We sell flying toys to three retail chains, which reopen the price every spring, and we want a foldable mini camera quadcopter for the gift season.
It is for beginners, who will fly it indoors and over lawns in calm, dry weather.

1. We need 200,000 a year. This is a cheap product: where two answers both work, take the one with less material and less handwork.
2. Folded by hand, with its propellers on, it must go into a box of 95 × 90 × 40 mm. Opened, it must stay open at full throttle.
3. It may weigh 70 g at most, ready to fly.
4. It runs from one 3.7 V lithium cell and hovers for 0.13 h, just under 8 minutes, on no more than 14 W.
5. Full lift must be at least 1.6 times the weight, so that a beginner can catch a fall.
6. It sends live forward video to a phone at 25 m, obeys our 2.4 GHz handset at 70 m, and holds its height by itself.
7. Lights must show which end is the front.
8. The battery comes out by hand for charging and can't be fitted wrongly. Our USB charging lead ends in a row of four pins, 0.64 mm square, 6 mm long, at 2.54 mm pitch, wired minus, plus, plus, minus. The battery must pass UN 38.3 for transport.
9. The rotors must stop if one jams or the signal is lost.
10. It should survive a fall of one metre onto a hard floor, whichever way it lands.
11. A customer with one small screwdriver must be able to change a dead motor without soldering.
12. The maker is an ordinary toy factory. It has metal stamping, a paint and pad-printing room, injection moulding with its own toolroom, ultrasonic welding, a circuit board line and long benches for hand assembly. Springs, turned parts, die-cut pieces, motors, cells and fasteners come from suppliers nearby.

## Design

**Four rotors and a small box**

The box and the flight time pull against each other, because small propellers waste power. I plan on a flying mass of 60 g, so each rotor lifts 0.147 N in hover. A 56 mm propeller sweeps 2,460 mm², and its ideal power is √(T³/2ρA) = 0.73 W. Four fixed rotors side by side in 90 mm could be 45 mm at most. Ideal power goes with one over the diameter, so they would need 24% more. The arms have to fold.

They could fold down about level hinges. With a hinge at the beam's height of 21 mm, an arm of 23.2 mm and a pod radius of 5.2 mm, the folded pods would reach 7.4 mm below the floor line. Under a crown at 34 mm that makes 41.4 mm, which is over the 40 allowed. Upright hinges add no height, and they put lift and landing loads into the post as bending, so the latch only has to resist the motor's twist.

The pivots stand 40 mm apart across and 60 mm lengthwise. Open, the arms point 30° ahead of and behind the sideways direction, which sets the rotors 80 by 83 mm apart. They fold through 108° and lay the pods beside a waist 30 mm wide. The two-bladed propellers are turned slantwise by hand past each other's hubs. The folded aircraft is then 85 mm long, 78 mm over the blades and 35 mm high.

**Motor and propeller**

Brushless motors would need a three-phase driver each, and geared ones a gear pair each. At this price I take bought coreless motors, 8 by 16 mm, with the propeller pressed straight onto the 1 mm shaft. For a given thrust, torque grows with diameter. I estimate 27 g of thrust at about 26,000 rpm for 1.2 mN m, which is the motor's rating; 62 mm would ask 1.33. So 56 mm it is. Four times 27 g is 108 g, or 1.8 times the weight. In hover each motor gives 15/27 of its rated torque, about 0.67 mN m. The motor's own bearings carry the thrust of 0.27 N.

The propellers are moulded in polypropylene, which bends when it meets a wall. The blades are 0.75 mm thick at their widest, 8.4 mm, as thin as I expect our mould to fill. Thinner ones would fly better.

**Holding an arm open without a spring**

A ball and spring at each fold would add eight bought pieces per aircraft, 1.6 million a year. Instead the lower shell grows a finger beside each post, 0.9 mm thick at its top, with one 45° groove. Two teeth on the arm's hub drop into it, one when the arm is open and one when it is folded.

As a cantilever 6.6 mm up to the tooth, the finger has a stiffness of about 8.5 N/mm. Seated, it stays bent by 0.14 mm and presses with 1.2 N. On a 45° flank 3.5 mm from the axis, that holds the arm against its stop with about 4 mN m, against 2.5 from the motor at its peak. Passing, it bends 0.44 mm: 3.7 N, and about 1.5% strain. With friction of 0.3 the hand needs about 24 mN m, or 1 N at the pod. The ends of the opening in the shell are the stops.

The arms are left- and right-handed, and the hand goes with the motor's direction. An arm of the wrong hand won't latch open, so it can't reach the wrong corner unnoticed. The colours of the leads tell the motors apart, and a spin test checks motors and propellers.

Each arm turns on a moulded post, 3.5 mm tapering to 3.35, with 0.06 mm of play all round. A 1.4 by 5 mm thread-forming screw clamps the upper shell onto the post's end. The hub keeps 0.15 mm of end play, so tightening the screw can't jam the arm.

**Mouldings**

At 200,000 a year everything structural is injection moulded in ABS, with walls of about 1.1 mm. I shape the pieces to leave the mould without slides wherever I can. Beam, hub, motor socket and landing foot are one piece. A separate cap snaps over the motor, which saves a screw on each of 800,000 pods. The pod's three windows are formed by steel rising along its cone, and the cap's four slots run out through its top. Ribs in pod and cap squeeze the can by 0.09 mm, so no glue is needed there.

The power button is a tongue of the upper shell, cut free on three sides. Its neck is thinned to 0.6 mm, and a stem under it stands 0.2 mm above the switch.

**Battery, boards and leads**

A bought 600 mAh cell, 8 by 20 by 40 mm, lies low in the middle in its own case with a protection board. Hover takes about 3.7 A, which is 13.7 W. Using 80% of the charge gives 0.8 × 0.6 / 3.7 = 0.13 h.

Full thrust takes 8.7 A. The charging lead fixes the four-way connector, and two pins per pole at 4.7 A each carry 9.4 if they share evenly. That is only 8% over an estimate, so their heating is to be measured. Its symmetrical wiring lets the lead fit either way up. The case slides in at the tail until a tongue catches in the belly. I expect a pull of 10 to 20 N to free it, depending on friction. A key on the lid stops an upside-down battery 11 mm in, far from the pins. Tail first, its 25.2 mm grips don't enter the 23.3 mm channel.

A moulded channel guides the battery and carries the boards. The WiFi board sits on foam tape above it. The flight board is screwed on over that, with the handset radio, inertial chip, barometer under foam, and motor drivers. A shunt under each driver lets the controller see a jammed rotor. Each motor's two leads leave the pod through a port, lie in an open channel under the beam, loop round the hub and are pinched between two pins before their keyed plug. Two green lamps face forward and two blue ones back.

**Building and mending it**

The leads go out through the port, the motor is pressed in and the cap snapped on. The camera, channel and lamps go into the lower shell, then the WiFi board, the arms, and the flight board with the inlet board wired to it. The camera's ribbon is plugged in before the flight board is screwed down; the motors, lamps and WiFi link are then plugged in from above. The upper shell closes with four screws, the battery slides in, and the propellers go on last. To change a motor, the customer turns the blades aside, takes out the battery and the four screws, removes the upper shell, unplugs the lead and lifts off the whole arm. For this the factory also packs complete arms of both hands, with motor, lead and propeller, as spare parts. They are sold apart from the aircraft, because one of each hand in every box would take 400,000 more motors a year.

**Against the brief**

- Volume: not shown yet. The factory has the moulding, board line and benches for it, and motors and cell are bought, but the mould cavities, cycle times and bench hours for 200,000 a year are to be worked out. Cost: not costed; that needs the same figures and the prices of material and bought pieces.
- Folded size: met, at 85 × 78 × 35 mm, if the blades are set by hand.
- Staying open: met on paper, 4 mN m against 2.5. The finger is always slightly bent, so its grip after months is to be tested. Even if that bend creeps away, the tooth must push the finger 0.3 mm to get out, which takes about 9 mN m.
- Mass: about 60 g by estimate, against the 70 allowed; to be weighed.
- Hover time and power: 0.13 h and 13.7 W by calculation, with nothing to spare; to be tested.
- Lift: 1.8 times the weight by estimate; to be tested.
- Video, handset range and height hold: to be tested.
- Lights: met.
- Battery: keying and charging lead met; the pull to remove it and UN 38.3 to be tested on the finished pack.
- Rotor stop: the hardware is there; the firmware isn't part of this design yet, and is to be written and tested.
- Fall of one metre: missed when it lands on its feet, whether on one or on all four. The fall brings 0.06 × 9.81 × 1 = 0.6 J. I estimate that the beam yields at about 20 N, so on one foot it would need 30 mm of give, and flat on all four 7.5 mm. By my estimate it bends only about 2 mm before it yields. A sideways blow is worse: the pod's joint yields at an estimated 12 N at the foot. Even a beam twice as strong would need 15 mm, and a heavier arm would cut a hover time that has nothing to spare. The spare arms for a motor change also repair this damage, but they don't prevent it. Before release, either you accept them as the answer to this fall too, or it must be worked out how the beam and the pod's joint can give way unharmed, at no more weight. The model doesn't have that yet: its beam and pod's joint are still the ones that yield. Other landings are to be tested.
- Motor change: met with a complete spare arm, one screwdriver and no soldering.

design.py (build123d, millimetres) builds the pieces and their assembly, and ends with product, the parts list, where each made piece names the folder of its shop programs. Its other words: bodies: what moves as one, the first standing still; joins: how the copies of a body hold; joints: a tree, each at 0 in the pose drawn; after: joints that move first; holds_by: the pair that keeps a setting, or hand, or load; stops: copies that meet at the end of a range; followers: pushed along until they touch; cables: drawn only; order: each copy with the way it comes from, and how far; show: about six seconds of the product at work; comes_out: pulls right out; limbs: a latch, tab or flap that bends as part of its piece; yearly: how many are made in a year; spec: the ratings, loads, sizes and flows of such a product; drives: what moves each axis; tools: tool points with their payload; balances: it walks, flies, swims or balances; tolerances: datums, sizes and fits that matter, by piece. Part 1 of 2:

FILE: design.py
"""H2 foldable mini camera quadcopter. The nose points to -y, the aircraft's left side to +x."""
import math
from bisect import bisect
from functools import cache

from build123d import *


# Axes
PIVOT_X, PIVOT_Y = 20, 30
ARM_REACH = 23.2  # pivot to rotor
OPEN_ANGLE, FOLD = 30, 108
CORNERS = {"front left": (1, -1), "front right": (-1, -1), "rear left": (1, 1), "rear right": (-1, 1)}
BLADE_ANGLE = {"front left": 65, "front right": 124, "rear left": 117, "rear right": 60}
STOWED_ANGLE = 62.6

# Moulding
WALL, RIB, ROOT_R = 1.1, 1.05, 0.4
DRAFT, PIN_DRAFT, SHUT_DRAFT = 1.0, 0.6, 3

# Upper shell
SEAM_Z = 20
TIP_R = 7.8  # the shoulders end in an arc about the pivot
TIP_OUT, TIP_IN = 62, -28  # that arc's ends, in degrees from x
SPINE_STEP, HOOD_STEP = 0.7, 0.35
NOSE = ((0, -45.4), (5, -44.5), (10, -42), (14, -39.5), (18, -38.1))
TAIL = ((20.5, 36.3), (17, 35.3), (13.5, 35), (10, 35.9), (5, 38.7), (0, 39.8))
SPINE_SIDE = ((10.3, -48), (10.5, -30), (10.6, -10), (10.3, 8), (9.8, 18), (9.2, 24))
SPINE_END = ((7.3, 28.6), (4, 31.2), (0, 32))
HOOD = ((8.6, 20), (9, 25), (8.8, 30), (7.5, 33.4), (4.4, 35.8), (0, 36.6))
# Height of the deck at each y (rows) and each distance from the middle (columns)
DECK_X = (0, 5, 9, 11, 13, 15, 18, 22, 26, 30)
DECK = {
    -48: (19.6, 19.2, 18.3, 17.6, 17.0, 16.5, 16.0, 15.0, 14.0, 13.0),
    -45: (21.7, 21.2, 20.2, 19.6, 19.0, 18.4, 17.6, 16.5, 15.5, 14.5),
    -42: (23.6, 23.1, 22.2, 21.6, 21.0, 20.4, 19.6, 18.8, 18.0, 17.0),
    -39: (25.2, 24.8, 23.8, 23.2, 22.7, 22.3, 21.8, 21.3, 20.8, 20.0),
    -36: (26.6, 26.2, 25.3, 24.8, 24.4, 24.2, 24.1, 24.0, 23.8, 23.2),
    -33: (27.9, 27.5, 26.7, 26.2, 25.8, 25.6, 25.6, 25.7, 25.7, 25.5),
    -29: (29.3, 28.9, 28.1, 27.6, 27.1, 26.8, 26.7, 26.7, 26.7, 26.6),
    -22: (31.2, 30.9, 30.2, 29.5, 28.8, 28.4, 28.1, 27.9, 27.7, 27.5),
    -14: (32.5, 32.2, 31.4, 30.3, 29.1, 28.6, 28.3, 28.2, 28.0, 27.8),
    -4: (33.3, 33.0, 32.3, 31.1, 29.5, 28.5, 28.1, 28.0, 27.8, 27.6),
    6: (33.3, 33.0, 32.3, 31.2, 29.7, 28.5, 27.6, 27.3, 27.2, 27.1),
    17: (32.5, 32.2, 31.3, 30.2, 28.4, 27.1, 26.6, 26.5, 26.5, 26.5),
    24: (31.2, 30.8, 29.7, 28.3, 26.7, 26.3, 26.3, 26.4, 26.4, 26.4),
    29: (30.0, 29.5, 28.2, 26.9, 26.1, 26.1, 26.2, 26.3, 26.4, 26.4),
    32: (28.9, 28.3, 26.8, 25.7, 25.3, 25.4, 25.6, 25.8, 25.9, 25.9),
    35: (27.0, 26.2, 24.4, 23.5, 23.2, 23.3, 23.7, 24.2, 24.4, 24.4),
    38: (24.2, 23.2, 21.2, 20.3, 20.0, 20.1, 20.6, 21.5, 21.8, 21.8),
    42: (19.8, 18.8, 16.8, 16.0, 15.7, 15.7, 16.2, 17.0, 17.4, 17.4),
}
# Half width of the waist at each y (rows) and each height (columns)
WAIST_Z = (18, 20, 23, 26.3, 29.5, 33, 37)
WAIST = {
    -40: (43.0, 42.8, 42.0, 38.0, 31.0, 23.0, 15.0),
    -32: (33.8, 33.6, 32.8, 28.6, 23.0, 17.5, 13.0),
    -26: (26.8, 26.6, 25.8, 22.2, 18.0, 14.3, 12.0),
    -21: (22.1, 21.9, 21.0, 18.3, 15.5, 13.2, 11.6),
    -16: (17.8, 17.6, 16.9, 15.5, 14.1, 12.7, 11.5),
    -11: (15.8, 15.6, 15.1, 14.3, 13.1, 12.1, 11.4),
    -4: (15.2, 15.0, 14.6, 14.0, 13.0, 12.1, 11.4),
    4: (15.2, 15.0, 14.6, 14.0, 13.2, 12.2, 11.4),
    11: (15.8, 15.6, 15.1, 14.1, 13.0, 12.1, 11.4),
    16: (17.8, 17.6, 16.6, 14.0, 12.6, 11.8, 11.3),
    21: (22.1, 21.9, 20.6, 14.6, 12.4, 11.6, 11.2),
    26: (26.8, 26.6, 25.8, 19.6, 13.6, 11.8, 11.2),
    30: (31.4, 31.2, 30.6, 27.2, 20.0, 14.0, 11.5),
    42: (45.0, 44.8, 44.4, 43.0, 38.0, 30.0, 20.0),
}
COLLAR_D, COLLAR_Z, RECESS_D = 4.8, 27.4, 3.2
HEAD_Z, BOSS_D, BOSS_Z = 24.7, 5, 23.4  # screw seat and the boss under it
BUTTON_W, BUTTON_L, BUTTON_R, BUTTON_Y = 8.8, 7.2, 1.8, -3
BUTTON_GAP, BUTTON_NECK = 0.6, 3.6
NECK_Y = BUTTON_Y - BUTTON_L / 2 + BUTTON_GAP / 2
STEM_D, STEM_Y, STEM_GAP = 1.5, -1, 0.2
HINGE_T, HINGE_L = 0.6, 4.6  # the wall is thinned round the neck, where it bends

# Lower shell
BELLY_W, BELLY_FRONT, BELLY_REAR, BELLY_Z = 29.7, -35, 34.4, 7.3
BELLY_FRONT_R, BELLY_REAR_R, BELLY_EDGE_R = 3.8, 2, 1.7
FLOOR_Z = BELLY_Z + WALL
KEEL_Z, KEEL_R, KEEL_OUT, KEEL_IN = 14.8, 7.4, 51, -1  # underside of the shoulders
RIM_FRONT = ((0, -34.2), (8, -34.2), (13, -35.3), (18, -37.4))
KEEL_FRONT = ((0, -31), (8, -31), (13, -31.6), (18, -33.4))
RIM_WAIST_Y = (21, 16, 11, 4)
KEEL_WAIST = ((19, 23.8), (14.8, 18), (13.6, 11), (13.3, 4))
RIM_REAR = ((20.5, 36.3), (17, 35.2), (13, 34.1), (7, 33.8), (0, 33.8))
KEEL_REAR = ((20.8, 34.9), (17, 34), (13, 33.4), (7, 33.2), (0, 33.2))
SILL_Z = 17.8  # lower edge of the opening that the arm swings in
SCORE_Y, SCORE_W, SCORE_DEPTH, SCORE_Z = -22.8, 0.4, 0.25, 12  # the short seam in each side of the belly
POST_D, POST_Z, PAD_D, PAD_Z = 3.5, 23.7, 4.8, 16.3
# Detent: an upright finger beside each post, with a groove for the teeth on the arm's hub
FINGER_ANGLE, FINGER_R, FINGER_SIDES, FINGER_T, FINGER_Z = 190, 3.2, (-1.7, 2.9), 0.9, 23.5
FLANK_ANGLE, TOOTH_TIP, GROOVE_DEPTH = 45, 0.24, 0.38
BITE, PRELOAD = 0.3, 0.2  # a seated tooth stands so deep in the groove, and bends the finger so far
TAB_Y = 4  # tabs that line up the waist
LAMP_D, LAMP_L, FLANGE_D, FLANGE_T, LAMP_LEG, LAMP_PITCH = 2, 2.8, 3, 0.5, 2.5, 1.3
FRONT_LAMP = (12.3, -33.2, 16.6)  # the face of its flange
REAR_LAMP = (14.3, 32.5, 18.9)
GRIP_AT, GRIP_D, GRIP_GAP, GRIP_Z = (16.1, 24.1), 1.4, 0.45, 18.9  # two pins pinch each motor's leads

# Battery bay: a channel that stands on the belly's floor, guides the pack and carries the boards
BAY_W, BAY_Z, BAY_T, BAY_FRONT, BAY_REAR, BAY_LEAD = 23.3, 19.55, 0.95, -17.5, 33.1, 0.4
ROOF_Z = BAY_Z + BAY_T
BAY_FOOT = BAY_W / 2 + BAY_T + (BAY_Z - FLOOR_Z) * math.tan(math.radians(PIN_DRAFT))
KEY_W, KEY_H, KEY_L, KEY_Y, KEYWAY_W, KEYWAY_H = 2, 0.65, 3.5, -14, 2.8, 0.8  # upside down, the lid's key stops the pack in the mouth

# Screws: thread-forming, 1.4 x 5
SCREW_D, SCREW_L, SCREW_HEAD_D, SCREW_HEAD_H = 1.4, 5, 2.7, 1.16
PILOT_D, PILOT_L, CLEAR_D = 1.1, 5, 1.7

# Arm and motor cap: x runs from the pivot to the rotor
BEAM_W, RIDGE_W = 7, 1.4
BEAM_Z, PARTING_Z, EAVES_Z, FLAT_Z, RIDGE_Z = 19.2, 20.3, 20.7, 23.1, 24.1
FLAT_END = 11.4
HUB_D, HUB_Z, HUB_TOP, EYE_PLAY, TOOTH_Z = 6, 16.35, 23.3, 0.12, 22.5  # the eye tapers with the post
ROOT_W, ROOT_L, FLARE_L = 5.7, 3.2, 1.8  # the beam's root is narrow, to pass the finger
PEG_X, PEG_D, PEG_Z, PEG_CORE_D = 15.7, 3, 15.6, 1
LEAD_D, LEAD_GAP, BYPASS_L = 0.55, 0.8, 1.3  # the motor's leads, and their way past the peg
CHANNEL_X, CHANNEL_W, CHANNEL_Z, PINCH_X = 4.4, 2.2, 21.5, 8.6  # the wire channel is open below
POD_R, CONE_Z, TOE_R = 5.2, 9.7, 1.95
CAP_R, LEDGE_Z, CAP_Z, CAP_BORE_R, CAP_HOLE_D = 5.1, 23, 29.1, 4.1, 3.4
SLOT_W, SLOT_Z = 2.1, 25.6  # the slots run out through the top, so that the mould needs no slides
WINDOW_W, WINDOW_TOP, WINDOW_BOTTOM = 3, 14.7, 8.6
PANEL_R, PANEL_TOP = 5, 18.2  # the sunk panel over each window
PORT_W, PORT_Z = 2, 16.8  # the motor's leads leave the pod under the beam, which holds the pod on both sides of them
SOCKET_R, ROOF_GAP = 4.1, 0.5  # socket for the 8 mm can of an 816 motor, with room for one 16.5 long
CRUSH_R, CRUSH = 0.3, 0.045  # ribs that give way as they grip
GROOVE_W, GROOVE_R = 1.6, 4.7  # for the motor's leads
LOOP_W, LOOP_GAP, LOOP_R, LOOP_BOTTOM, LOOP_TOP = 6.7, 3.8, 6.4, 18.1, 24
LEG_X, LEG_T, BAR_R, BAR_Z = 4.9, 1, 5.3, 19.1
BARB_ROOM = 0.2  # past the barb, so that the bar drops in before the cap seats
BARB_R, BARB_Z = 5.6, BAR_Z + BARB_ROOM

# Motor 816
CAN_D, MOTOR_L, END_CAP_L, MOTOR_Z = 8, 16, 1.1, 11.5
SHAFT_D, SHAFT_L, NOSE_D, NOSE_L = 1, 5, 2.6, 0.5
SHAFT_TIP = MOTOR_L + NOSE_L + SHAFT_L

# Propeller: its origin is on the axis, in the plane of the blades
PROP_Z, HUB_R, HUB_BELOW, DOME_Z = 31.4, 2.25, 1.8, 1.6
PROP_BORE_D = 0.96  # press fit on the 1 mm shaft, whose tip stops the hub clear of the cap
PROP_BORE_BAND = [-0.04, 0.02]  # under and over: the widest bore still grips
CAMBER, NOSE_SHARE, TAPER_L, TRAILING_T = 0.04, 0.25, 1.5, 0.22
# Radius, chord, pitch angle and thickness; as thin as the mould fills
BLADE = ((1.2, 3.2, 28, 1.2), (4, 4.9, 26, 1.05), (8, 6.9, 21, 0.9), (12, 8.1, 17, 0.8), (16, 8.4, 14, 0.75), (20, 7.8, 12, 0.75), (23.5, 6.5, 10, 0.7), (26, 4.7, 9, 0.7), (27.4, 2.8, 9, 0.65), (28, 1.1, 9, 0.5))

# Camera
CAMERA_W, CAMERA_H, CAMERA_R, CAMERA_Z = 20, 11.6, 5.3, 13.2
CAMERA_FRONT, CAMERA_BACK, FACE_DEPTH, RIM_W = -39.2, -32.7, 0.7, 0.9
RING_D, RING_STEP_D, APERTURE_D = 9, 6.8, 4.2
EAR_X, EAR_H, EAR_Z = 11.3, 3, 11.8
MODULE_W, MODULE_L, BARREL_D, BARREL_L, MODULE_PLAY = 8, 2.4, 6.4, 2.4, 0.06
RIBBON_W, RIBBON_END_W = 5, 12.5  # its stiff end suits a connector of 24 ways at 0.5

# Battery pack
PACK_W, PACK_FRONT, PACK_SHOULDER, PACK_TAIL = 23.1, -25, 36, 39.4
PACK_Z, LID_Z, LID_T, GRIP_W, NOTCH_L = FLOOR_Z + 0.03, 18.5, 0.95, 25.2, 5.5
VENT_L, VENT_W, VENT_Y, VENT_PITCH, VENTS = 11.6, 2.2, -11.4, 5.8, 6
LATCH_W, LATCH_TIP, LATCH_ROOT, LATCH_GAP = 6, 26.8, 37.3, 1
CATCH_Y, CATCH_H, CATCH_ANGLE, NAIL_H = 27.9, 0.8, 60, 0.8
CELL_W, CELL_L, CELL_H, CELL_Y = 20, 40, 8, 6.2  # lithium polymer 802040
CELL_ROOM, PARTITION_H = 40.8, 4.5  # the case takes a pouch of 8.2 x 20.5 x 40.5 on its tape, swollen by 8%
WAYS, PLUG_PITCH, PLUG_H, PIN_W = 4, 2.54, 2.5, 0.64  # 2.54 mm header and socket strip, two ways to each pole
PIN_OUT, PIN_TAIL, PIN_HOLE_D = 6, 3, 1
SOCKET_L, SOCKET_Y, FUNNEL_W, TAIL_W, TAIL_T, TAIL_Y = 7.1, PACK_FRONT + 0.1, 1.9, 0.6, 0.3, 8.25
PLUG_X, PLUG_Y = 4.4, SOCKET_Y - 0.5 - PLUG_H / 2  # the pins enter 5.5 deep
PLUG_W, PLUG_Z = WAYS * PLUG_PITCH, PACK_Z + RIB + PLUG_H / 2
WAYS_X = [PLUG_X + ((WAYS - 1) / 2 - k) * PLUG_PITCH for k in range(WAYS)]

# Boards
BOARD_T, BOARD_R = 0.8, 1
FLIGHT_W, FLIGHT_FRONT, FLIGHT_REAR, FLIGHT_Z = 21, -17, 25, 25.7
FLIGHT_HOLES = [(side * x, y) for x, y in ((8.3, -14.3), (7.5, 22)) for side in (1, -1)]  # the front pair stands clear of the ribbon's end
STANDOFF_D = 3.2
JACK_X, JACK_PITCH, JACK_MOUTH, JACK_H = 7.55, 1.2, 2.4, 1.65  # keyed 1.2 mm sockets along both edges, plugged from above
MOTOR_JACK_Y, LAMP_JACK_Y, LINK_JACK_Y = {-1: -9.2, 1: 16.3}, -2.9, -2.3
BATTERY_PADS = [(-1.9, -15), (-4.7, -15)]
RADIO_PAD = (3.9, -15.6)
BAROMETER, FOAM_AT = (0, 16.9), (0, 16.4)
FOAM_W, FOAM_L, FOAM_RIM, FOAM_T = 5.6, 6.6, 1.2, 1.5  # open-cell foam keeps the rotors' wash off the barometer
SWITCH_W, SWITCH_L, SWITCH_H, PLUNGER_D, PLUNGER_H, SWITCH_TRAVEL = 4.2, 2.8, 1.4, 1.8, 0.5, 0.2
SWITCH_Y = -1.3  # the stem swings forward onto the middle of the plunger
TAPE_L, TAPE_W, TAPE_T, TAPE_X, TAPE_Y = 20, 3.6, 0.8, 5.5, 2
WIFI_W, WIFI_FRONT, WIFI_REAR, WIFI_Z = 20, -11.8, 19.8, ROOF_Z + TAPE_T
WIFI_LINK_PADS = [(-8.7, 13 + 1.8 * k) for k in range(4)]
WIFI_ANTENNA_PAD = (3, 18.4)
ANTENNA_D, ANTENNA_L, ANTENNA_HOLE_D = 0.45, 31, 0.7  # a quarter wave at 2.4 GHz
GUARD_W, GUARD_L, GUARD_Y, GUARD_Z = 20.6, 8.4, -19.55, PLUG_Z + PLUG_H / 2
TAIL_HOLES = [(-x, SOCKET_Y + TAIL_Y - GUARD_Y) for x in WAYS_X]
HOLD_PINS, HOLD_GAP = ((-2.4, -16.4), (8.6, -21.8)), 0.08  # the lid's pins keep the protection board on its ledges
CELL_PADS = [(-4.4, -0.8), (6.8, 2.2)]
INLET_W, INLET_H, INLET_Y = 22.4, 7, PLUG_Y - PLUG_H / 2 - BOARD_T  # it stands upright, with the header on its rear face
PIN_HOLES = [(x, FLOOR_Z - PLUG_Z) for x in WAYS_X]
INLET_PADS = [(-5.2, -4.4), (-8, -4.4)]

BOTTOM, FRONT = (Align.CENTER, Align.CENTER, Align.MIN), (Align.CENTER, Align.MIN, Align.CENTER)


def rise(length, angle):
    return length * math.tan(math.radians(angle))


def way(angle):
    return Vector(math.cos(math.radians(angle)), math.sin(math.radians(angle)), 0)


def steps(first, last, count):
    return [first + (last - first) * k / count for k in range(count + 1)]


def level(z):
    return Plane.XY.offset(z)


def post_r(z):
    return POST_D / 2 - rise(z - PAD_Z, PIN_DRAFT)


def pivots(z):
    return [(side * PIVOT_X, end * PIVOT_Y, z) for side, end in CORNERS.values()]


def at_corners(rear_left):
    left = [rear_left, rear_left.mirror(Plane.XZ)]
    return left + [shape.mirror(Plane.YZ) for shape in left]


def turned(profile, x=0.0):
    """The solid of revolution of (radius, z) points about an upright axis at x."""
    with BuildPart() as part:
        with BuildSketch(Plane.XZ.shift_origin((x, 0, 0))):
            with BuildLine():
                Polyline(*profile, close=True)
            make_face()
        revolve(axis=Axis((x, 0, 0), (0, 0, 1)))
    return part.part


def block(x0, x1, y0, y1, z0, z1, draft_x=PIN_DRAFT, draft_y=PIN_DRAFT):
    """A block with the given sides at z0, which draws in toward z1."""
    dx, dy = rise(abs(z1 - z0), draft_x), rise(abs(z1 - z0), draft_y)
    ends = ((x0, x1, y0, y1, z0), (x0 + dx, x1 - dx, y0 + dy, y1 - dy, z1))
    return Solid.make_loft([Wire.make_polygon([(a, c, z), (b, c, z), (b, d, z), (a, d, z)]) for a, b, c, d, z in ends], ruled=True)


# ---------------------------------------------------------------- sculpted bodies

def through(knots, values, t):
    """The value at t on a smooth curve through the given ones that never overshoots them."""
    rates = [(b - a) / (v - u) for a, b, u, v in zip(values, values[1:], knots, knots[1:])]
    slopes = [rates[0], *(2 * p * q / (p + q) if p * q > 0 else 0 for p, q in zip(rates, rates[1:])), rates[-1]]
    k = min(max(bisect(knots, t) - 1, 0), len(rates) - 1)
    h = knots[k + 1] - knots[k]
    s = (t - knots[k]) / h
    return (1 + 2 * s) * (1 - s) ** 2 * values[k] + s * (1 - s) ** 2 * h * slopes[k] + s * s * (3 - 2 * s) * values[k + 1] + s * s * (s - 1) * h * slopes[k + 1]


def relief(columns, rows, across, y, depth=0.0):
    """The height of a tabled surface, or of the one that lies depth under it."""
    def at(a, b):
        return through(list(rows), [through(columns, row, abs(a)) for row in rows.values()], b)
    if not depth:
        return at(across, y)
    lean = math.hypot(1, (at(across + 1, y) - at(across - 1, y)) / 2, (at(across, y + 1) - at(across, y - 1)) / 2)
    return at(across, y) - depth * lean


def section(curve, beyond_end, beyond_start):
    corners = (curve[-1], beyond_end, beyond_start, curve[0])
    return Wire([Edge.make_spline(curve, parameters=list(range(len(curve)))), *(Edge.make_line(a, b) for a, b in zip(corners, corners[1:]))])


@cache
def deck(depth):
    """All that lies more than depth under the deck."""
    half, front, rear = DECK_X[-1], min(DECK), max(DECK)
    return Solid.make_loft([section([(x, y, relief(DECK_X, DECK, x, y, depth)) for x in steps(-half, half, 36)], (half, y, 0), (-half, y, 0)) for y in steps(front, rear, 30)])


@cache
def waists(depth):
    """The two scoops that take the folded arms."""
    low, high, out = WAIST_Z[0], WAIST_Z[-1], 50
    left = Solid.make_loft([section([(relief(WAIST_Z, WAIST, z, y, depth), y, z) for z in steps(low, high, 10)], (out, y, high), (out, y, low)) for y in steps(min(WAIST), max(WAIST), 28)])
    return left, left.mirror(Plane.YZ)


def on_tip(angle, end, radius=TIP_R):
    return PIVOT_X + radius * way(angle).X, end * (PIVOT_Y + radius * way(angle).Y)


def plan(runs, z, inset=0.0):
    """A symmetric outline at height z, from its smooth stretches on the left side, nose to tail."""
    def flip(run):
        return [(-x, y) for x, y in reversed(run)]

    def inward(curve, t):
        return Vector(0, 0, 1).cross(curve.tangent_at(t))
    runs = [[*flip(runs[0][1:]), *runs[0]], *runs[1:-1], [*runs[-1], *flip(runs[-1][:-1])], *(flip(run) for run in runs[-2:0:-1])]
    curves = [Edge.make_spline([(x, y, z) for x, y in run]) for run in runs]
    corners = []
    for before, curve in zip(curves[-1:] + curves, curves):
        a, b = inward(before, 1), inward(curve, 0)
        corners.append(curve @ 0 + (a + b) * (inset / (1 + a.dot(b))))
    edges = []
    for curve, run, start, end in zip(curves, runs, corners, corners[1:] + corners):
        between = steps(0, 1, 2 * len(run) - 2 if len(run) > 3 else 2)[1:-1]
        points = [start, *(curve @ t + inward(curve, t) * inset for t in between), end]
        edges.append(Edge.make_spline(points, parameters=list(range(len(points)))))
    return Wire(edges)


def upright(runs, z0, z1, inset=0.0):
    """The outline at z0, raised to z1 with draft."""
    return Solid.make_loft([plan(runs, z0, inset), plan(runs, z1, inset + rise(z1 - z0, 1.5 * DRAFT))], ruled=True)


def shouldered(front, waist, rear, outer, inner, radius=TIP_R):
    """The stretches of an outline with four shoulders."""
    arc = steps(outer, inner, 2)
    front_tip, rear_tip = [on_tip(a, -1, radius) for a in arc], [on_tip(a, 1, radius) for a in reversed(arc)]
    side = [front_tip[-1], *((x, -y) for x, y in waist), *reversed(waist), rear_tip[0]]
    return [[*front, front_tip[0]], front_tip, side, rear_tip, [rear_tip[-1], *rear]]


@cache
def upper_body(depth):
    """The upper shell as one solid (depth 0), or what lies deeper than that under its skin."""
    spine = [[(0, SPINE_SIDE[0][1]), SPINE_SIDE[0]], SPINE_SIDE, [SPINE_SIDE[-1], *SPINE_END]]
    hood = [[(0, HOOD[0][1]), HOOD[0]], HOOD]
    with BuildPart() as body:
        add(deck(depth))
        add(deck(depth - SPINE_STEP) & upright(spine, 15, 36, depth - 0.5))
        add(deck(depth - HOOD_STEP) & upright(hood, 15, 36, depth - 0.3))
        add(upright(shouldered(NOSE, (), TAIL, TIP_OUT, TIP_IN - 12), SEAM_Z - depth, 36, depth), mode=Mode.INTERSECT)
        add(waists(depth), mode=Mode.SUBTRACT)
    return body.part


@cache
def lower_body(depth):
    """The lower shell as one solid (depth 0), or what lies deeper than that under its skin."""
    rim = shouldered(RIM_FRONT, [(relief(WAIST_Z, WAIST, SEAM_Z, y), y) for y in RIM_WAIST_Y], RIM_REAR, TIP_OUT, TIP_IN)
    keel = shouldered(KEEL_FRONT, KEEL_WAIST, KEEL_REAR, KEEL_OUT, KEEL_IN, KEEL_R)
    bilge = [[(0.67 * x + 0.33 * u, 0.67 * y + 0.33 * v) for (x, y), (u, v) in zip(a, b)] for a, b in zip(rim, keel)]
    with BuildPart() as body:
        with BuildSketch(level(SEAM_Z + depth)) as belly:
            with Locations((0, (BELLY_FRONT + BELLY_REAR) / 2)):
                Rectangle(BELLY_W - 2 * depth, BELLY_REAR - BELLY_FRONT - 2 * depth)
            fillet(belly.vertices().group_by(Axis.Y)[0], BELLY_FRONT_R - depth)
            fillet(belly.vertices().group_by(Axis.Y)[-1], BELLY_REAR_R - depth)
        extrude(amount=BELLY_Z - SEAM_Z, taper=DRAFT)
        fillet(body.edges().group_by(Axis.Z)[0], BELLY_EDGE_R - depth)
        add(Solid.make_loft([plan(runs, z + depth, 0.9 * depth) for runs, z in zip((rim, bilge, keel), steps(SEAM_Z, KEEL_Z, 2))]))
    return body.part


def swept(rows):
    """The room that the arms swing through; rows: height and half width of the beam there."""
    folded, wires = OPEN_ANGLE - FOLD, []
    for z, half in rows:
        pivot = Vector(PIVOT_X, PIVOT_Y, z)
        a, b = pivot + way(OPEN_ANGLE + 90) * half, pivot + way(folded - 90) * half
        wires.append(Wire.make_polygon([a, b, b + way(folded) * (13 + half), pivot + way(OPEN_ANGLE - FOLD / 2) * (14 + half), a + way(OPEN_ANGLE) * (8 + half)]))
    return at_corners(Solid.make_loft(wires, ruled=True))


def upper_forks():
    half = BEAM_W / 2 + 0.1
    flat = half - (BEAM_W - RIDGE_W) / 2 * (BOSS_Z - EAVES_Z) / (RIDGE_Z - EAVES_Z)
    return swept([(BEAM_Z, half + rise(EAVES_Z - BEAM_Z, SHUT_DRAFT)), (EAVES_Z, half), (BOSS_Z, flat)])


def lower_forks():
    """Their two ends stop the arm, open and folded."""
    return swept([(z, BEAM_W / 2 - rise(PARTING_Z - z, SHUT_DRAFT)) for z in (SILL_Z, PARTING_Z)])


def camera_outline(grow=0.0):
    with BuildSketch() as outline:
        with Locations((0, CAMERA_Z)):
            RectangleRounded(CAMERA_W + 2 * grow, CAMERA_H + 2 * grow, CAMERA_R + grow)
    return outline.sketch


def camera_notch():
    """The notch in the front wall that the camera housing drops into."""
    half = CAMERA_W / 2 + 0.1
    with BuildPart() as notch:
        with BuildSketch(Plane.XZ.offset(-CAMERA_BACK - 0.5)):
            add(camera_outline(0.1))
            Polygon((-half, CAMERA_Z - 0.8), (half, CAMERA_Z - 0.8), (half + 0.45, SEAM_Z + 1), (-half - 0.45, SEAM_Z + 1), align=None)
        extrude(amount=5)
        add(block(-15, 15, BELLY_FRONT - 0.5, CAMERA_BACK, FLOOR_Z, SEAM_Z + 1, 0, -SHUT_DRAFT), mode=Mode.INTERSECT)
    return notch.part


def battery_notch():
    half = BAY_W / 2 - 0.1
    return block(-half, half, BELLY_REAR - 3, BELLY_REAR + 0.5, FLOOR_Z, SEAM_Z + 1, -SHUT_DRAFT, -SHUT_DRAFT)


def keyway(y0, y1, grow=0.0):
    half = KEYWAY_W / 2 + grow
    return block(-half, half, y0, y1, BAY_Z - 0.1 + grow, BAY_Z + KEYWAY_H + grow, SHUT_DRAFT, SHUT_DRAFT)


def tail_keyway():
    """The battery's key passes under the tail"""
    return keyway(BELLY_REAR - 2, TAIL[-1][1] + 1)


def hinge_land():
    """What is taken from under the button's neck, so that it bends easily"""
    half = (BUTTON_W - BUTTON_GAP) / 2
    return deck(HINGE_T - SPINE_STEP) & block(-half, half, NECK_Y - HINGE_L / 2, NECK_Y + HINGE_L / 2, 32, 34, SHUT_DRAFT, SHUT_DRAFT)


def saddle(at, diameter, length):
    """A notch along y from that point, round below and open to the seam."""
    radius, high = diameter / 2, SEAM_Z + 1 - at[2]
    with BuildPart() as notch:
        with BuildSketch(Plane.XZ.shift_origin((at[0], 0, at[2])).offset(-at[1])):
            with BuildLine():
                Polyline((-radius, 0), (-radius - rise(high, SHUT_DRAFT), high), (radius + rise(high, SHUT_DRAFT), high), (radius, 0))
                CenterArc((0, 0), radius, 180, 180)
            make_face()
        extrude(amount=-length)
    return notch.part


def lamp_notches():
    """The lamps are laid in from above, with their flanges against the wall."""
    notches = []
    for (x, y, z), out in ((FRONT_LAMP, -1), (REAR_LAMP, 1)):
        for side in (1, -1):
            notches.append(saddle((side * x, y, z), LAMP_D + 0.1, out * (LAMP_L + 0.4)) + saddle((side * x, y, z), FLANGE_D + 0.2, -out * (FLANGE_T + 1.4)))
    return notches


def finger():
    """The detent's finger, on the +x side of a post at the origin, with the patch of floor that it is rounded into"""
    root = KEEL_Z + WALL
    tip, mouth = TOOTH_TIP / 2, TOOTH_TIP / 2 + rise(GROOVE_DEPTH + 0.2, 90 - FLANK_ANGLE)
    with BuildPart() as leaf:
        with BuildSketch(level(FINGER_Z)):
            (near, far), back = FINGER_SIDES, FINGER_R + FINGER_T
            Polygon((FINGER_R + 0.2, near), (back, near), (back, far), (FINGER_R, far), (FINGER_R, near + 0.35), align=None)
        extrude(amount=root - FINGER_Z, taper=-PIN_DRAFT)
        foot = leaf.edges().group_by(Axis.Z)[0]
        add(block(FINGER_R - 0.6, back + 0.6, near - 0.6, far + 0.6, root, root - 0.3, 0, 0))
        fillet([edge for edge in leaf.edges() if any((edge.center() - old.center()).length < 0.01 for old in foot)], ROOT_R)
        add(Solid.make_loft([Wire.make_polygon([(x + u, v, z) for u, v in ((-0.2, -mouth), (GROOVE_DEPTH, -tip), (GROOVE_DEPTH, tip), (-0.2, mouth))])
                             for x, z in ((FINGER_R, FINGER_Z), (FINGER_R - 0.6, BEAM_Z - 1))], ruled=True), mode=Mode.SUBTRACT)
    return leaf.part


# ---------------------------------------------------------------- made pieces

STEM_Z = FLIGHT_Z + BOARD_T + SWITCH_H + PLUNGER_H + STEM_GAP


def make_upper_shell():
    with BuildPart() as shell:
        # Pivot bosses, and bulkheads that close the nose and the tail and hold the camera and the battery down
        with BuildSketch(level(SEAM_Z)):
            front = [(12, BELLY_FRONT), (17.5, BELLY_FRONT - 3.6), (18.4, BELLY_FRONT - 3), (12.3, BELLY_FRONT + WALL)]
            Polygon(*front, *((-x, y) for x, y in reversed(front)), align=None)
            with Locations((0, BELLY_REAR - WALL / 2)):
                Rectangle(2 * 14, WALL)
            with Locations(*[(side * FRONT_LAMP[0], BELLY_FRONT + 0.05 + WALL / 2) for side in (1, -1)]):
                Rectangle(LAMP_D + 0.5, WALL + 0.1)
        extrude(amount=9, taper=-PIN_DRAFT)
        with Locations(*pivots(BOSS_Z)):
            Cone(BOSS_D / 2, BOSS_D / 2 + 0.1, COLLAR_Z - BOSS_Z, align=BOTTOM)
        add(deck(WALL / 2 - 0.2), mode=Mode.INTERSECT)
        add(upright(shouldered(NOSE, (), TAIL, TIP_OUT, TIP_IN - 12), SEAM_Z - 1, 36, WALL / 2), mode=Mode.INTERSECT)
        add(block(-CAMERA_W / 2 - 0.2, CAMERA_W / 2 + 0.2, BELLY_FRONT, BELLY_FRONT + WALL, SEAM_Z, CAMERA_Z + 3.5, SHUT_DRAFT))
        add(block(-BAY_W / 2, BAY_W / 2, BELLY_REAR - WALL, BELLY_REAR, SEAM_Z, BAY_Z, SHUT_DRAFT))
        # Tongues that close the notches over the front lamps
        x, _, z = FRONT_LAMP
        half = LAMP_D / 2 + rise(SEAM_Z - z, SHUT_DRAFT)
        add([block(side * x - half, side * x + half, BELLY_FRONT + 0.15, BELLY_FRONT + 0.05 + WALL, SEAM_Z, z + LAMP_D / 2 + 0.05, SHUT_DRAFT) for side in (1, -1)])
        with BuildSketch(Plane.XZ.offset(-CAMERA_BACK)):
            add(camera_outline(0.1))
        extrude(amount=3, mode=Mode.SUBTRACT)
        # Skin
        add(upper_body(0) - upper_body(WALL) - upper_forks())
        add(tail_keyway(), mode=Mode.SUBTRACT)
        # Collars round the pivot screws
        with Locations(*pivots(COLLAR_Z - 1.8)):
            Cone(COLLAR_D / 2 + 0.05, COLLAR_D / 2, 1.8, align=BOTTOM)
        fillet(shell.edges().filter_by(GeomType.CIRCLE).filter_by_position(Axis.Z, COLLAR_Z - 0.01, COLLAR_Z + 0.01), 0.25)
        with Locations(*pivots(HEAD_Z)):
            Cone(RECESS_D / 2 - 0.04, RECESS_D / 2, COLLAR_Z - HEAD_Z, align=BOTTOM, mode=Mode.SUBTRACT)
        with Locations(*pivots(BOSS_Z)):
            Cone(POST_D / 2 + 0.2, POST_D / 2, POST_Z - BOSS_Z, align=BOTTOM, mode=Mode.SUBTRACT)
            Cylinder(CLEAR_D / 2, HEAD_Z - BOSS_Z, align=BOTTOM, mode=Mode.SUBTRACT)
        # Power button: a tongue of the spine, with a stem down to the switch
        with BuildSketch(level(32)):
            with Locations((0, BUTTON_Y)):
                RectangleRounded(BUTTON_W, BUTTON_L, BUTTON_R)
                RectangleRounded(BUTTON_W - 2 * BUTTON_GAP, BUTTON_L - 2 * BUTTON_GAP, BUTTON_R - BUTTON_GAP, mode=Mode.SUBTRACT)
            with Locations((0, BUTTON_Y - BUTTON_L / 2)):
                Rectangle(BUTTON_NECK, 3 * BUTTON_GAP, mode=Mode.SUBTRACT)
        extrude(amount=3, mode=Mode.SUBTRACT)
        add(hinge_land(), mode=Mode.SUBTRACT)
        with Locations((0, STEM_Y, STEM_Z)):
            Cone(STEM_D / 2 - 0.1, STEM_D / 2, 33.4 - STEM_Z, align=BOTTOM)
    return shell.part


def pilot():
    return turned([(0, 0), (0, -PILOT_L), (PILOT_D / 2 - 0.04, -PILOT_L), (PILOT_D / 2 + 0.02, -0.25), (PILOT_D / 2 + 0.2, 0)])


def make_lower_shell():
    shoulder_floor, floor = KEEL_Z + WALL, FLOOR_Z - 0.3
    with BuildPart() as shell:
        add(lower_body(0))
        add(lower_body(WALL), mode=Mode.SUBTRACT)
        # Seats of the rear lamps, ribs that locate the battery bay, and tabs at the waist
        inside, (x, y, _) = BELLY_W / 2 - WALL, REAR_LAMP
        ribs = [block(BAY_FOOT + 0.2, x + FLANGE_D / 2, y, BELLY_REAR - 0.6, SEAM_Z, floor, -PIN_DRAFT, -PIN_DRAFT),
                block(BAY_W / 2 + 0.3, inside + 0.4, BAY_FRONT - 0.1 - RIB, BAY_FRONT - 0.1, FLOOR_Z + 2.5, floor, -PIN_DRAFT, -PIN_DRAFT),
                *(block(BAY_FOOT + 0.15, inside + 0.4, y - RIB / 2, y + RIB / 2, z, floor, -PIN_DRAFT, -PIN_DRAFT) for y, z in ((BAY_FRONT + 3, FLOOR_Z + 4), (TAB_Y, SEAM_Z)))]
        ribs = [*(rib & lower_body(WALL / 2) for rib in ribs), block(BAY_FOOT + 0.15, inside + 0.05, TAB_Y - RIB / 2, TAB_Y + RIB / 2, SEAM_Z, SEAM_Z + 1.2, 5, 2)]
        add(ribs + [rib.mirror(Plane.YZ) for rib in ribs])
        add([*lower_forks(), camera_notch(), battery_notch(), *lamp_notches()], mode=Mode.SUBTRACT)
        # Pivot posts, cored from below, and the detents' fingers
        with Locations(*pivots(0)):
            add(turned([(0, shoulder_floor), (PAD_D / 2, shoulder_floor), (PAD_D / 2, PAD_Z), (post_r(PAD_Z), PAD_Z), (post_r(POST_Z - 0.3), POST_Z - 0.3), (post_r(POST_Z) - 0.25, POST_Z), (0, POST_Z)]))
        with Locations(*pivots(KEEL_Z)):
            Cone(0.9, 0.8, POST_Z - PILOT_L - WALL - KEEL_Z, align=BOTTOM, mode=Mode.SUBTRACT)
        with Locations(*pivots(POST_Z)):
            add(pilot(), mode=Mode.SUBTRACT)
        add(at_corners(finger().moved(Location((PIVOT_X, PIVOT_Y, 0), (0, 0, FINGER_ANGLE)))))
        # Pins that pinch the motors' leads
        with BuildPart(mode=Mode.PRIVATE) as grip:
            with Locations((*GRIP_AT, shoulder_floor - 0.3)):
                with PolarLocations((GRIP_D + GRIP_GAP) / 2, 2, start_angle=-45):
                    Cone(GRIP_D / 2 + 0.04, GRIP_D / 2 - 0.04, GRIP_Z - shoulder_floor + 0.3, align=BOTTOM)
        add(at_corners(grip.part))
        # Ribs behind the camera's ears, each with a bead that takes up the play, and a gusset that runs on to a slot for the inlet board
        back, top, edge = CAMERA_BACK + CRUSH_R - 0.1, EAR_Z + EAR_H / 2, INLET_W / 2 + 0.05
        bead = turned([(0, FLOOR_Z), (CRUSH_R, FLOOR_Z), (CRUSH_R - 0.02, top - 0.8), (0.05, top), (0, top)])
        slot = block(edge - 3, edge, INLET_Y - 0.03, INLET_Y + BOARD_T + 0.03, FLOOR_Z, top + 1, -PIN_DRAFT, -PIN_DRAFT)
        ribs = [block(CAMERA_W / 2 - 1.5, EAR_X, back, back + RIB, top, floor, -PIN_DRAFT, -PIN_DRAFT),
                block(edge - 1.2, edge - 0.25, back + RIB / 2, INLET_Y - 0.5, top - 0.5, floor, -PIN_DRAFT, 0),
                block(edge - 1.3, edge + RIB, INLET_Y - RIB, INLET_Y + BOARD_T + RIB, top, floor, -PIN_DRAFT, -PIN_DRAFT) - slot,
                bead.moved(Location((EAR_X - 0.8, CAMERA_BACK - CRUSH + CRUSH_R, 0)))]
        add(ribs + [rib.mirror(Plane.YZ) for rib in ribs])
        # Rib that backs the inlet board beside the header
        x = PLUG_X - PLUG_W / 2 - 1
        add(block(x - RIB, x, INLET_Y - 2, INLET_Y - 0.09, top, floor, -PIN_DRAFT, -PIN_DRAFT))
        # Window for the battery's catch, whose back presses on its rear edge
        with BuildSketch(level(BELLY_Z)):
            with Locations((0, LATCH_TIP)):
                Rectangle(LATCH_W, CATCH_Y + 0.22 + rise(CATCH_H, 90 - CATCH_ANGLE) - LATCH_TIP, align=(Align.CENTER, Align.MIN))
        extrude(amount=WALL, mode=Mode.SUBTRACT)
        # Seams in the belly's sides
        x = BELLY_W / 2 - rise(SEAM_Z - SCORE_Z, DRAFT) - SCORE_DEPTH
        score = block(x, x + 1, SCORE_Y - SCORE_W / 2, SCORE_Y + SCORE_W / 2, SCORE_Z, BELLY_Z, -DRAFT, -DRAFT)
        add([score, score.mirror(Plane.YZ)], mode=Mode.SUBTRACT)
    return shell.part


def make_battery_bay():
    half, lean = BAY_W / 2, BAY_FOOT - BAY_T - BAY_W / 2
    with BuildPart() as bay:
        add(block(-BAY_FOOT, BAY_FOOT, BAY_FRONT, BAY_REAR, FLOOR_Z, ROOF_Z))
        add(keyway(BAY_FRONT + 0.3, BAY_REAR - 0.3, BAY_T - 0.05))
        add(block(-half - lean, half + lean, BAY_FRONT - 1, BAY_REAR + 1, FLOOR_Z, BAY_Z), mode=Mode.SUBTRACT)
        add(keyway(BAY_FRONT - 1, BAY_REAR + 1), mode=Mode.SUBTRACT)
        # Lead-in at the mouth
        add(Solid.make_loft([Wire.make_polygon([(-half - lean - out, y, FLOOR_Z), (half + lean + out, y, FLOOR_Z), (half + out, y, BAY_Z + out), (-half - out, y, BAY_Z + out)])
                             for y, out in ((BAY_REAR - 4 * BAY_LEAD, -0.1), (BAY_REAR, BAY_LEAD))], ruled=True), mode=Mode.SUBTRACT)
        # Standoffs of the flight board
        with Locations(*[(x, y, ROOF_Z) for x, y in FLIGHT_HOLES]):
            Cone(STANDOFF_D / 2 + 0.06, STANDOFF_D / 2, FLIGHT_Z - ROOF_Z, align=BOTTOM)
        with Locations(*[(x, y, FLIGHT_Z) for x, y in FLIGHT_HOLES]):
            add(pilot(), mode=Mode.SUBTRACT)
    return bay.part


def teeth():
    """Open and folded, each bears on the flank of the groove that holds the arm on its stop; a ramp below leads it past the finger"""
    reach, slope = FINGER_R + BITE + PRELOAD, 90 - FLANK_ANGLE
    short = math.degrees(rise(GROOVE_DEPTH - BITE, slope) / reach)
    tip, base = TOOTH_TIP / 2, TOOTH_TIP / 2 + rise(1, slope)
    rows = ((HUB_D / 2 - 0.1, PARTING_Z), (reach - 0.03, TOOTH_Z), (reach + 0.03, HUB_TOP))
    tooth = Solid.make_loft([Wire.make_polygon([(r - 1, -base, z), (r, -tip, z), (r, tip, z), (r - 1, base, z)]) for r, z in rows], ruled=True)
    return [tooth.rotate(Axis.Z, FINGER_ANGLE - OPEN_ANGLE + turn) for turn in (-short, FOLD + short)]


def gable(depth, start):
    """The beam above its parting, from start to the rotor's axis, or what lies deeper than depth under its roof."""
    slope = (BEAM_W - RIDGE_W) / 2 / (RIDGE_Z - EAVES_Z)
    eaves = BEAM_W / 2 - depth * math.hypot(1, slope)
    side = [(eaves, PARTING_Z), (eaves, EAVES_Z), (eaves - slope * (RIDGE_Z - depth - EAVES_Z), RIDGE_Z - depth)]
    with BuildPart() as beam:
        with BuildSketch(Plane.YZ.offset(start)):
            Polygon(*side, *((-y, z) for y, z in reversed(side)), align=None)
        extrude(amount=ARM_REACH - start)
        with BuildSketch(Plane.XZ):
            x, z = FLAT_END + depth / 2, FLAT_Z - depth
            Polygon((-1, z), (x, z), (x + 1.6, z + 2), (-1, z + 2), align=None)
        extrude(amount=BEAM_W, both=True, mode=Mode.SUBTRACT)
    return beam.part


def round_pod(steel, angles=(0, 90, 180, 270)):
    return [steel.rotate(Axis((ARM_REACH, 0, 0), (0, 0, 1)), angle) for angle in angles]

def cap_slots():
    inner = CAP_BORE_R - 0.1
    top = CAP_Z + 1
    return round_pod(block(ARM_REACH + 3, ARM_REACH + 6, -SLOT_W / 2, SLOT_W / 2, SLOT_Z, top, 0, -SHUT_DRAFT)
                     - turned([(0, SLOT_Z), (inner, SLOT_Z), (inner - rise(top - SLOT_Z, SHUT_DRAFT), top), (0, top)], ARM_REACH))


def pod_windows():
    inner = SOCKET_R - 0.05
    sill = inner - rise(WINDOW_TOP - WINDOW_BOTTOM, SHUT_DRAFT)
    return round_pod(block(ARM_REACH + 2.5, ARM_REACH + 6, -WINDOW_W / 2, WINDOW_W / 2, WINDOW_TOP, 0, 0, -2 * DRAFT)
                     - turned([(0, WINDOW_TOP), (inner, WINDOW_TOP), (sill, WINDOW_BOTTOM), (sill - rise(WINDOW_BOTTOM, DRAFT), 0), (0, 0)], ARM_REACH), (0, 90, 270))


def pod_panels():
    return round_pod(block(ARM_REACH + 2.5, ARM_REACH + 6, -WINDOW_W / 2, WINDOW_W / 2, WINDOW_TOP, PANEL_TOP, 0, DRAFT)
                     - turned([(0, WINDOW_TOP), (PANEL_R - 0.02, WINDOW_TOP), (PANEL_R + 0.02, PANEL_TOP), (0, PANEL_TOP)], ARM_REACH), (0, 90, 270))


def pod_port():
    """It runs up to the pod's rim, where the cap closes it."""
    top, lip = RIDGE_Z + 1, POD_R + rise(CHANNEL_Z - PORT_Z, SHUT_DRAFT)
    return (block(ARM_REACH - 7, ARM_REACH - 3, -PORT_W / 2, PORT_W / 2, PORT_Z, top, 0, -2.2 * DRAFT)
            & turned([(0, PORT_Z), (POD_R, PORT_Z), (lip, CHANNEL_Z), (lip + 0.05, top), (0, top)], ARM_REACH))


def lead_groove():
    """Half round, so that it has no edge to scrape the leads."""
    low, radius = CONE_Z + 0.6, GROOVE_W / 2
    return turned([(0, low), (0.2, low), (radius - 0.03, low + 0.6), (radius + 0.05, PORT_Z + 1), (0, PORT_Z + 1)], ARM_REACH - GROOVE_R + radius)


def crush_ribs(root, tip):
    """Four ribs that grip the motor's can; their tips lead it in"""
    lead = math.copysign(0.8, tip - root)
    rib = turned([(0, root), (CRUSH_R, root), (CRUSH_R - 0.02, tip - lead), (0.05, tip), (0, tip)], ARM_REACH + CAN_D / 2 - CRUSH + CRUSH_R)
    return round_pod(rib.rotate(Axis((ARM_REACH, 0, 0), (0, 0, 1)), 45))


def pod_bore():
    """The motor's socket, and the hollow of the cone under it."""
    waist = WINDOW_BOTTOM - 3.2
    return turned([(0, WALL), (TOE_R - 0.7, WALL), (2.65, waist), (2.72, WINDOW_BOTTOM), (SOCKET_R - 0.09, WINDOW_BOTTOM), (SOCKET_R + 0.05, LEDGE_Z - 0.3), (SOCKET_R + 0.25, LEDGE_Z), (0, LEDGE_Z)], ARM_REACH)


def make_arm_ccw():
    """The arm of an anticlockwise rotor: beam, hub and motor pod in one."""
    half, past_peg = BEAM_W / 2 - rise(PARTING_Z - BEAM_Z, SHUT_DRAFT), PEG_D / 2 + LEAD_GAP
    with BuildPart() as arm:
        # Beam, cut back for the cap and narrowed at its root
        add(gable(0, 0))
        add(block(0, ARM_REACH, -half, half, BEAM_Z, PARTING_Z, 0, -SHUT_DRAFT))
        with Locations((ARM_REACH, 0, LEDGE_Z)):
            Cylinder(POD_R, RIDGE_Z - LEDGE_Z, align=BOTTOM, mode=Mode.SUBTRACT)
        with BuildSketch(level(BEAM_Z)):
            Polygon((0, ROOT_W / 2), (ROOT_L, ROOT_W / 2), (ROOT_L + 2 * FLARE_L, BEAM_W - ROOT_W / 2), (0, BEAM_W - ROOT_W / 2), align=None)
            mirror(about=Plane.XZ)
        extrude(amount=FLAT_Z - BEAM_Z, mode=Mode.SUBTRACT)
        # Wire channel, which widens round the peg and closes in again toward the port; two beads pinch the leads
        add(block(CHANNEL_X, PEG_X, -CHANNEL_W / 2, CHANNEL_W / 2, BEAM_Z, CHANNEL_Z, SHUT_DRAFT, SHUT_DRAFT), mode=Mode.SUBTRACT)
        with BuildSketch(level(BEAM_Z)):
            flank = [(PEG_X + BYPASS_L, past_peg), (PEG_X - past_peg - 0.8, past_peg)]
            Polygon((PEG_X + BYPASS_L + past_peg, 0), *flank, *((x, -y) for x, y in reversed(flank)), align=None)
        extrude(amount=EAVES_Z - 0.1 - BEAM_Z, taper=DRAFT, mode=Mode.SUBTRACT)
        with Locations(*[(PINCH_X, side * (GRIP_D + GRIP_GAP) / 2, BEAM_Z + 0.2) for side in (1, -1)]):
            Cone(GRIP_D / 2 - 0.03, GRIP_D / 2 + 0.02, CHANNEL_Z - BEAM_Z, align=BOTTOM)
        # Peg, cored from below
        add(turned([(0, PEG_Z), (PEG_D / 2 - 0.25, PEG_Z), (PEG_D / 2 - 0.06, PEG_Z + 0.2), (PEG_D / 2 + 0.02, CHANNEL_Z + 0.2), (0, CHANNEL_Z + 0.2)], PEG_X))
        with Locations((PEG_X, 0, PEG_Z)):
            Cone(PEG_CORE_D / 2, PEG_CORE_D / 2 - 0.08, RIDGE_Z - 1.5 - PEG_Z, align=BOTTOM, mode=Mode.SUBTRACT)
        # Hub with the detent's teeth, and its eye
        add(turned([(0, HUB_Z), (HUB_D / 2 - 0.3, HUB_Z), (HUB_D / 2 - 0.05, HUB_Z + 0.25), (HUB_D / 2, PARTING_Z), (HUB_D / 2, HUB_TOP), (0, HUB_TOP)]))
        add(teeth())
        low, high = (post_r(z) + EYE_PLAY / 2 for z in (HUB_Z + 0.3, HUB_TOP))
        add(turned([(0, HUB_Z), (low + 0.25, HUB_Z), (low, HUB_Z + 0.3), (high, HUB_TOP), (0, HUB_TOP)]), mode=Mode.SUBTRACT)
        # Pod, with the barb for the cap's loop
        add(turned([(POD_R - 0.3, BARB_Z), (BARB_R, BARB_Z), (BARB_R, BARB_Z + 0.3), (POD_R - 0.05, PARTING_Z), (POD_R - 0.3, PARTING_Z)], ARM_REACH)
            & block(ARM_REACH, ARM_REACH + 7, 0.15 - LOOP_GAP / 2, LOOP_GAP / 2 - 0.15, BARB_Z, PARTING_Z, 0, 0))
        add(turned([(0, 0), (TOE_R - 0.45, 0), (TOE_R - 0.05, 0.2), (TOE_R + 0.2, 0.65), (POD_R - 0.14, CONE_Z), (POD_R, PARTING_Z), (POD_R - 0.03, LEDGE_Z - 0.1), (CAP_R - 0.03, LEDGE_Z), (0, LEDGE_Z)], ARM_REACH))
        add([pod_bore(), *pod_windows(), pod_port(), lead_groove()], mode=Mode.SUBTRACT)
        add(pod_panels(), mode=Mode.SUBTRACT)
        # Four ribs that the motor stands on
        with BuildSketch(level(WINDOW_BOTTOM)):
            with Locations((ARM_REACH, 0)):
                with PolarLocations(SOCKET_R - 0.3, 4, start_angle=45):
                    Rectangle(1.2, RIB)
        extrude(amount=MOTOR_Z - WINDOW_BOTTOM)
        add(crush_ribs(MOTOR_Z, LEDGE_Z - 1.5))
    return arm.part


def make_arm_cw():
    with BuildPart() as arm:
        add(make_arm_ccw())
        mirror(about=Plane.XZ, mode=Mode.REPLACE)
    return arm.part


def loop_window():
    high = LOOP_TOP + 1
    return (block(ARM_REACH + 4, ARM_REACH + 7, -LOOP_GAP / 2, LOOP_GAP / 2, BAR_Z, high, -SHUT_DRAFT, -2.2 * DRAFT)
            - turned([(0, BAR_Z), (BAR_R - 0.02, BAR_Z), (CAP_R + 0.01, LEDGE_Z), (CAP_R - 0.2, LEDGE_Z), (CAP_R - 0.2, high), (0, high)], ARM_REACH))


def make_motor_cap():
    inner, outer, roof = ARM_REACH + LEG_X, ARM_REACH + LEG_X + LEG_T, MOTOR_Z + MOTOR_L + ROOF_GAP
    with BuildPart() as cap:
        # Loop that snaps over the pod's barb: two legs on a bracket, and a bar that arches round the pod
        add(block(inner, outer, -LOOP_W / 2, LOOP_W / 2, LEDGE_Z, LOOP_BOTTOM))
        with BuildSketch(Plane.XZ):
            Polygon((ARM_REACH, LEDGE_Z), (outer, LEDGE_Z), (outer, LOOP_TOP - 0.7), (inner - 0.2, LOOP_TOP), (ARM_REACH, LOOP_TOP), align=None)
        extrude(amount=LOOP_W / 2, both=True)
        with BuildSketch(level(BAR_Z)):
            with BuildLine():
                ends = [(outer - 0.07, side * (LOOP_GAP / 2 + 0.4)) for side in (1, -1)]
                ThreePointArc(ends[0], (ARM_REACH + LOOP_R, 0), ends[1])
                Line(*ends)
            make_face()
        extrude(amount=LOOP_BOTTOM - BAR_Z)
        add(turned([(0, LOOP_BOTTOM), (BAR_R + 0.1, LOOP_BOTTOM), (BAR_R, LOOP_BOTTOM + 0.2), (BAR_R, BAR_Z), (0, BAR_Z)], ARM_REACH), mode=Mode.SUBTRACT)
        add(block(ARM_REACH, ARM_REACH + 7, -LOOP_GAP / 2, LOOP_GAP / 2, BAR_Z, LOOP_TOP + 1, 0, -2.2 * DRAFT), mode=Mode.SUBTRACT)
        # Cap, with a tongue that stands in the pod's port and clocks it
        add(turned([(0, LEDGE_Z), (CAP_R, LEDGE_Z), (CAP_R - 0.07, CAP_Z - 0.2), (CAP_R - 0.25, CAP_Z), (0, CAP_Z)], ARM_REACH))
        add(block(ARM_REACH - 6, ARM_REACH, -PORT_W / 2 - 0.15, PORT_W / 2 + 0.15, LEDGE_Z, LEDGE_Z - 1, 0, 3 * SHUT_DRAFT)
            & turned([(CAP_BORE_R, LEDGE_Z), (CAP_BORE_R + 0.02, LEDGE_Z - 1), (CAP_R - 0.05, LEDGE_Z - 1), (CAP_R - 0.03, LEDGE_Z)], ARM_REACH))
        add(turned([(0, LEDGE_Z), (CAP_BORE_R, LEDGE_Z), (CAP_BORE_R - 0.06, roof), (CAP_HOLE_D / 2, roof), (CAP_HOLE_D / 2, CAP_Z), (0, CAP_Z)], ARM_REACH), mode=Mode.SUBTRACT)
        add(crush_ribs(roof, LEDGE_Z + 0.6))
        add(cap_slots(), mode=Mode.SUBTRACT)
    return cap.part


def on_blade(radius, chord, pitch, thick, share, face):
    """A point of a blade's section, so far along its chord, from its lower face (-1) to its upper (1).

    The nose is elliptic, and is the high edge, toward +y. The hollow lower face runs on to the trailing edge, and the upper one comes down to meet it.
    """
    nose, tail = max(0, 1 - share / NOSE_SHARE), max(0, 1 - (1 - share) * max(chord / TAPER_L, 2))
    lost = (thick - TRAILING_T) * tail ** 1.5
    up = face * (thick * math.sqrt(1 - nose ** 2) - lost) / 2 - lost / 2
    return Vector(radius, chord * (0.5 - share), CAMBER * chord * (4 * share * (1 - share) - 0.5) + up).rotate(Axis.X, pitch)


def aerofoil(*row):
    points = [on_blade(*row, (1 - math.cos(t)) / 2, math.copysign(1, t)) for t in steps(-0.85 * math.pi, 0.85 * math.pi, 22)]
    points = [on_blade(*row, 1, -1), *points, on_blade(*row, 1, 1)]
    return Wire([Edge.make_spline(points, parameters=list(range(len(points)))), Edge.make_line(points[-1], points[0])])


def make_propeller_ccw():
    with BuildPart() as propeller:
        blade = Solid.make_loft([aerofoil(*row) for row in BLADE])
        add([blade, blade.rotate(Axis.Z, 180)])
        with BuildSketch(Plane.YZ):
            bore, seat = PROP_BORE_D / 2, MOTOR_Z + SHAFT_TIP - PROP_Z
            with BuildLine():
                Polyline((0, DOME_Z + HUB_R), (0, seat), (bore, seat), (bore, 0.3 - HUB_BELOW), (bore + 0.2, -HUB_BELOW), (HUB_R - 0.2, -HUB_BELOW), (HUB_R, -1.3), (HUB_R, DOME_Z))
                CenterArc((0, DOME_Z), HUB_R, 0, 90)
            make_face()
        revolve(axis=Axis.Z)
    return propeller.part


def make_propeller_cw():
    with BuildPart() as propeller:
        add(make_propeller_ccw())
        mirror(about=Plane.XZ, mode=Mode.REPLACE)
    return propeller.part


def camera_body(depth):
    """The camera housing as one solid (depth 0), or what lies deeper than that under its skin."""
    front = CAMERA_FRONT + (FACE_DEPTH + depth * WALL / RIB if depth else 0)
    with BuildPart() as body:
        with BuildSketch(Plane.XZ.offset(-CAMERA_BACK)):
            add(camera_outline(-depth))
        extrude(amount=CAMERA_BACK - front, taper=DRAFT)
        fillet(body.edges().group_by(Axis.Y)[0], ROOT_R if depth else 0.3)
    return body.part


def camera_relief():
    """Where the housing's bottom wall gives way to the belly's floor."""
    with BuildPart() as relief_cut:
        with BuildSketch(Plane.XZ.offset(0.1 - BELLY_FRONT)):
            with Locations((0, FLOOR_Z)):
                Rectangle(CAMERA_W - 4, 4)
        extrude(amount=-4, taper=-SHUT_DRAFT)
    return relief_cut.part


def make_camera_housing():
    face = CAMERA_FRONT + FACE_DEPTH
    with BuildPart() as housing:
        add(camera_body(0))
        with BuildSketch(Plane.XZ.offset(-CAMERA_BACK)):
            with Locations((0, EAR_Z)):
                Rectangle(2 * EAR_X, EAR_H)
        extrude(amount=RIB)
        add(camera_body(RIB), mode=Mode.SUBTRACT)
        # Two cheeks that hold the module's square body level
        near, root, end = (MODULE_W + MODULE_PLAY) / 2, face + WALL / 2, CAMERA_BACK - 0.2
        lean = rise(end - root, PIN_DRAFT)
        with BuildPart(mode=Mode.PRIVATE) as cheeks:
            with BuildSketch(level(CAMERA_Z)):
                Polygon((near - lean / 2, root), (near + RIB, root), (near + RIB - lean, end), (near + 0.3, end), (near + lean / 2, end - 0.4), align=None)
                mirror(about=Plane.YZ)
            extrude(amount=CAMERA_H / 2, both=True)
            add(camera_body(RIB / 2), mode=Mode.INTERSECT)
        add(cheeks.part)
        add(camera_relief(), mode=Mode.SUBTRACT)
        # Sunk face, with a stepped ring round the lens
        with BuildSketch(Plane.XZ.offset(-face)):
            add(camera_outline(-RIM_W - 0.1))
            with Locations((0, CAMERA_Z)):
                Circle(RING_D / 2, mode=Mode.SUBTRACT)
                Circle(RING_STEP_D / 2)
        extrude(amount=FACE_DEPTH, mode=Mode.SUBTRACT)
        with Locations(Plane.XZ.offset(-face) * Pos(0, CAMERA_Z)):
            CounterSinkHole(APERTURE_D / 2, APERTURE_D / 2 + 0.3, 2 * WALL, 90)
        with Locations(Plane((0, face + WALL, CAMERA_Z), z_dir=(0, 1, 0))):
            CounterSinkHole(APERTURE_D / 2, APERTURE_D / 2 + 0.3, WALL, 90)
    return housing.part


def pack_outline(inset=0.0):
    half = PACK_W / 2 - inset
    with BuildSketch() as outline:
        with BuildLine():
            Polyline((-half, PACK_SHOULDER - 0.6 * inset), (-half, PACK_FRONT + inset), (half, PACK_FRONT + inset), (half, PACK_SHOULDER - 0.6 * inset))
            ThreePointArc((half, PACK_SHOULDER - 0.6 * inset), (0, PACK_TAIL - inset), (-half, PACK_SHOULDER - 0.6 * inset))
        make_face()
        fillet(outline.vertices().group_by(Axis.Y)[0], 2 * ROOT_R)
    return outline.sketch


def pack_body(depth):
    """The battery tray as one solid (depth 0), or what lies deeper than that under its skin."""
    with BuildPart() as body:
        with BuildSketch(level(LID_Z)):
            add(pack_outline(depth))
        extrude(amount=PACK_Z + depth - LID_Z, taper=DRAFT)
        fillet(body.edges().group_by(Axis.Z)[0], ROOT_R)
    return body.part


def socket_notch():
    """Its narrowest place centres the socket."""
    half = PLUG_W / 2 + 0.05
    return block(PLUG_X - half, PLUG_X + half, PACK_FRONT - 1, PACK_FRONT + NOTCH_L, GUARD_Z - 0.2, PACK_Z - 1, -SHUT_DRAFT, -SHUT_DRAFT)


def socket_slot():
    """The socket is lowered through it; the lid's tongue then closes it."""
    half = PLUG_W / 2 + 0.05
    return block(PLUG_X - half, PLUG_X + half, PACK_FRONT - 0.5, PACK_FRONT + 2, GUARD_Z - 0.2, LID_Z + 1, -SHUT_DRAFT, -SHUT_DRAFT)
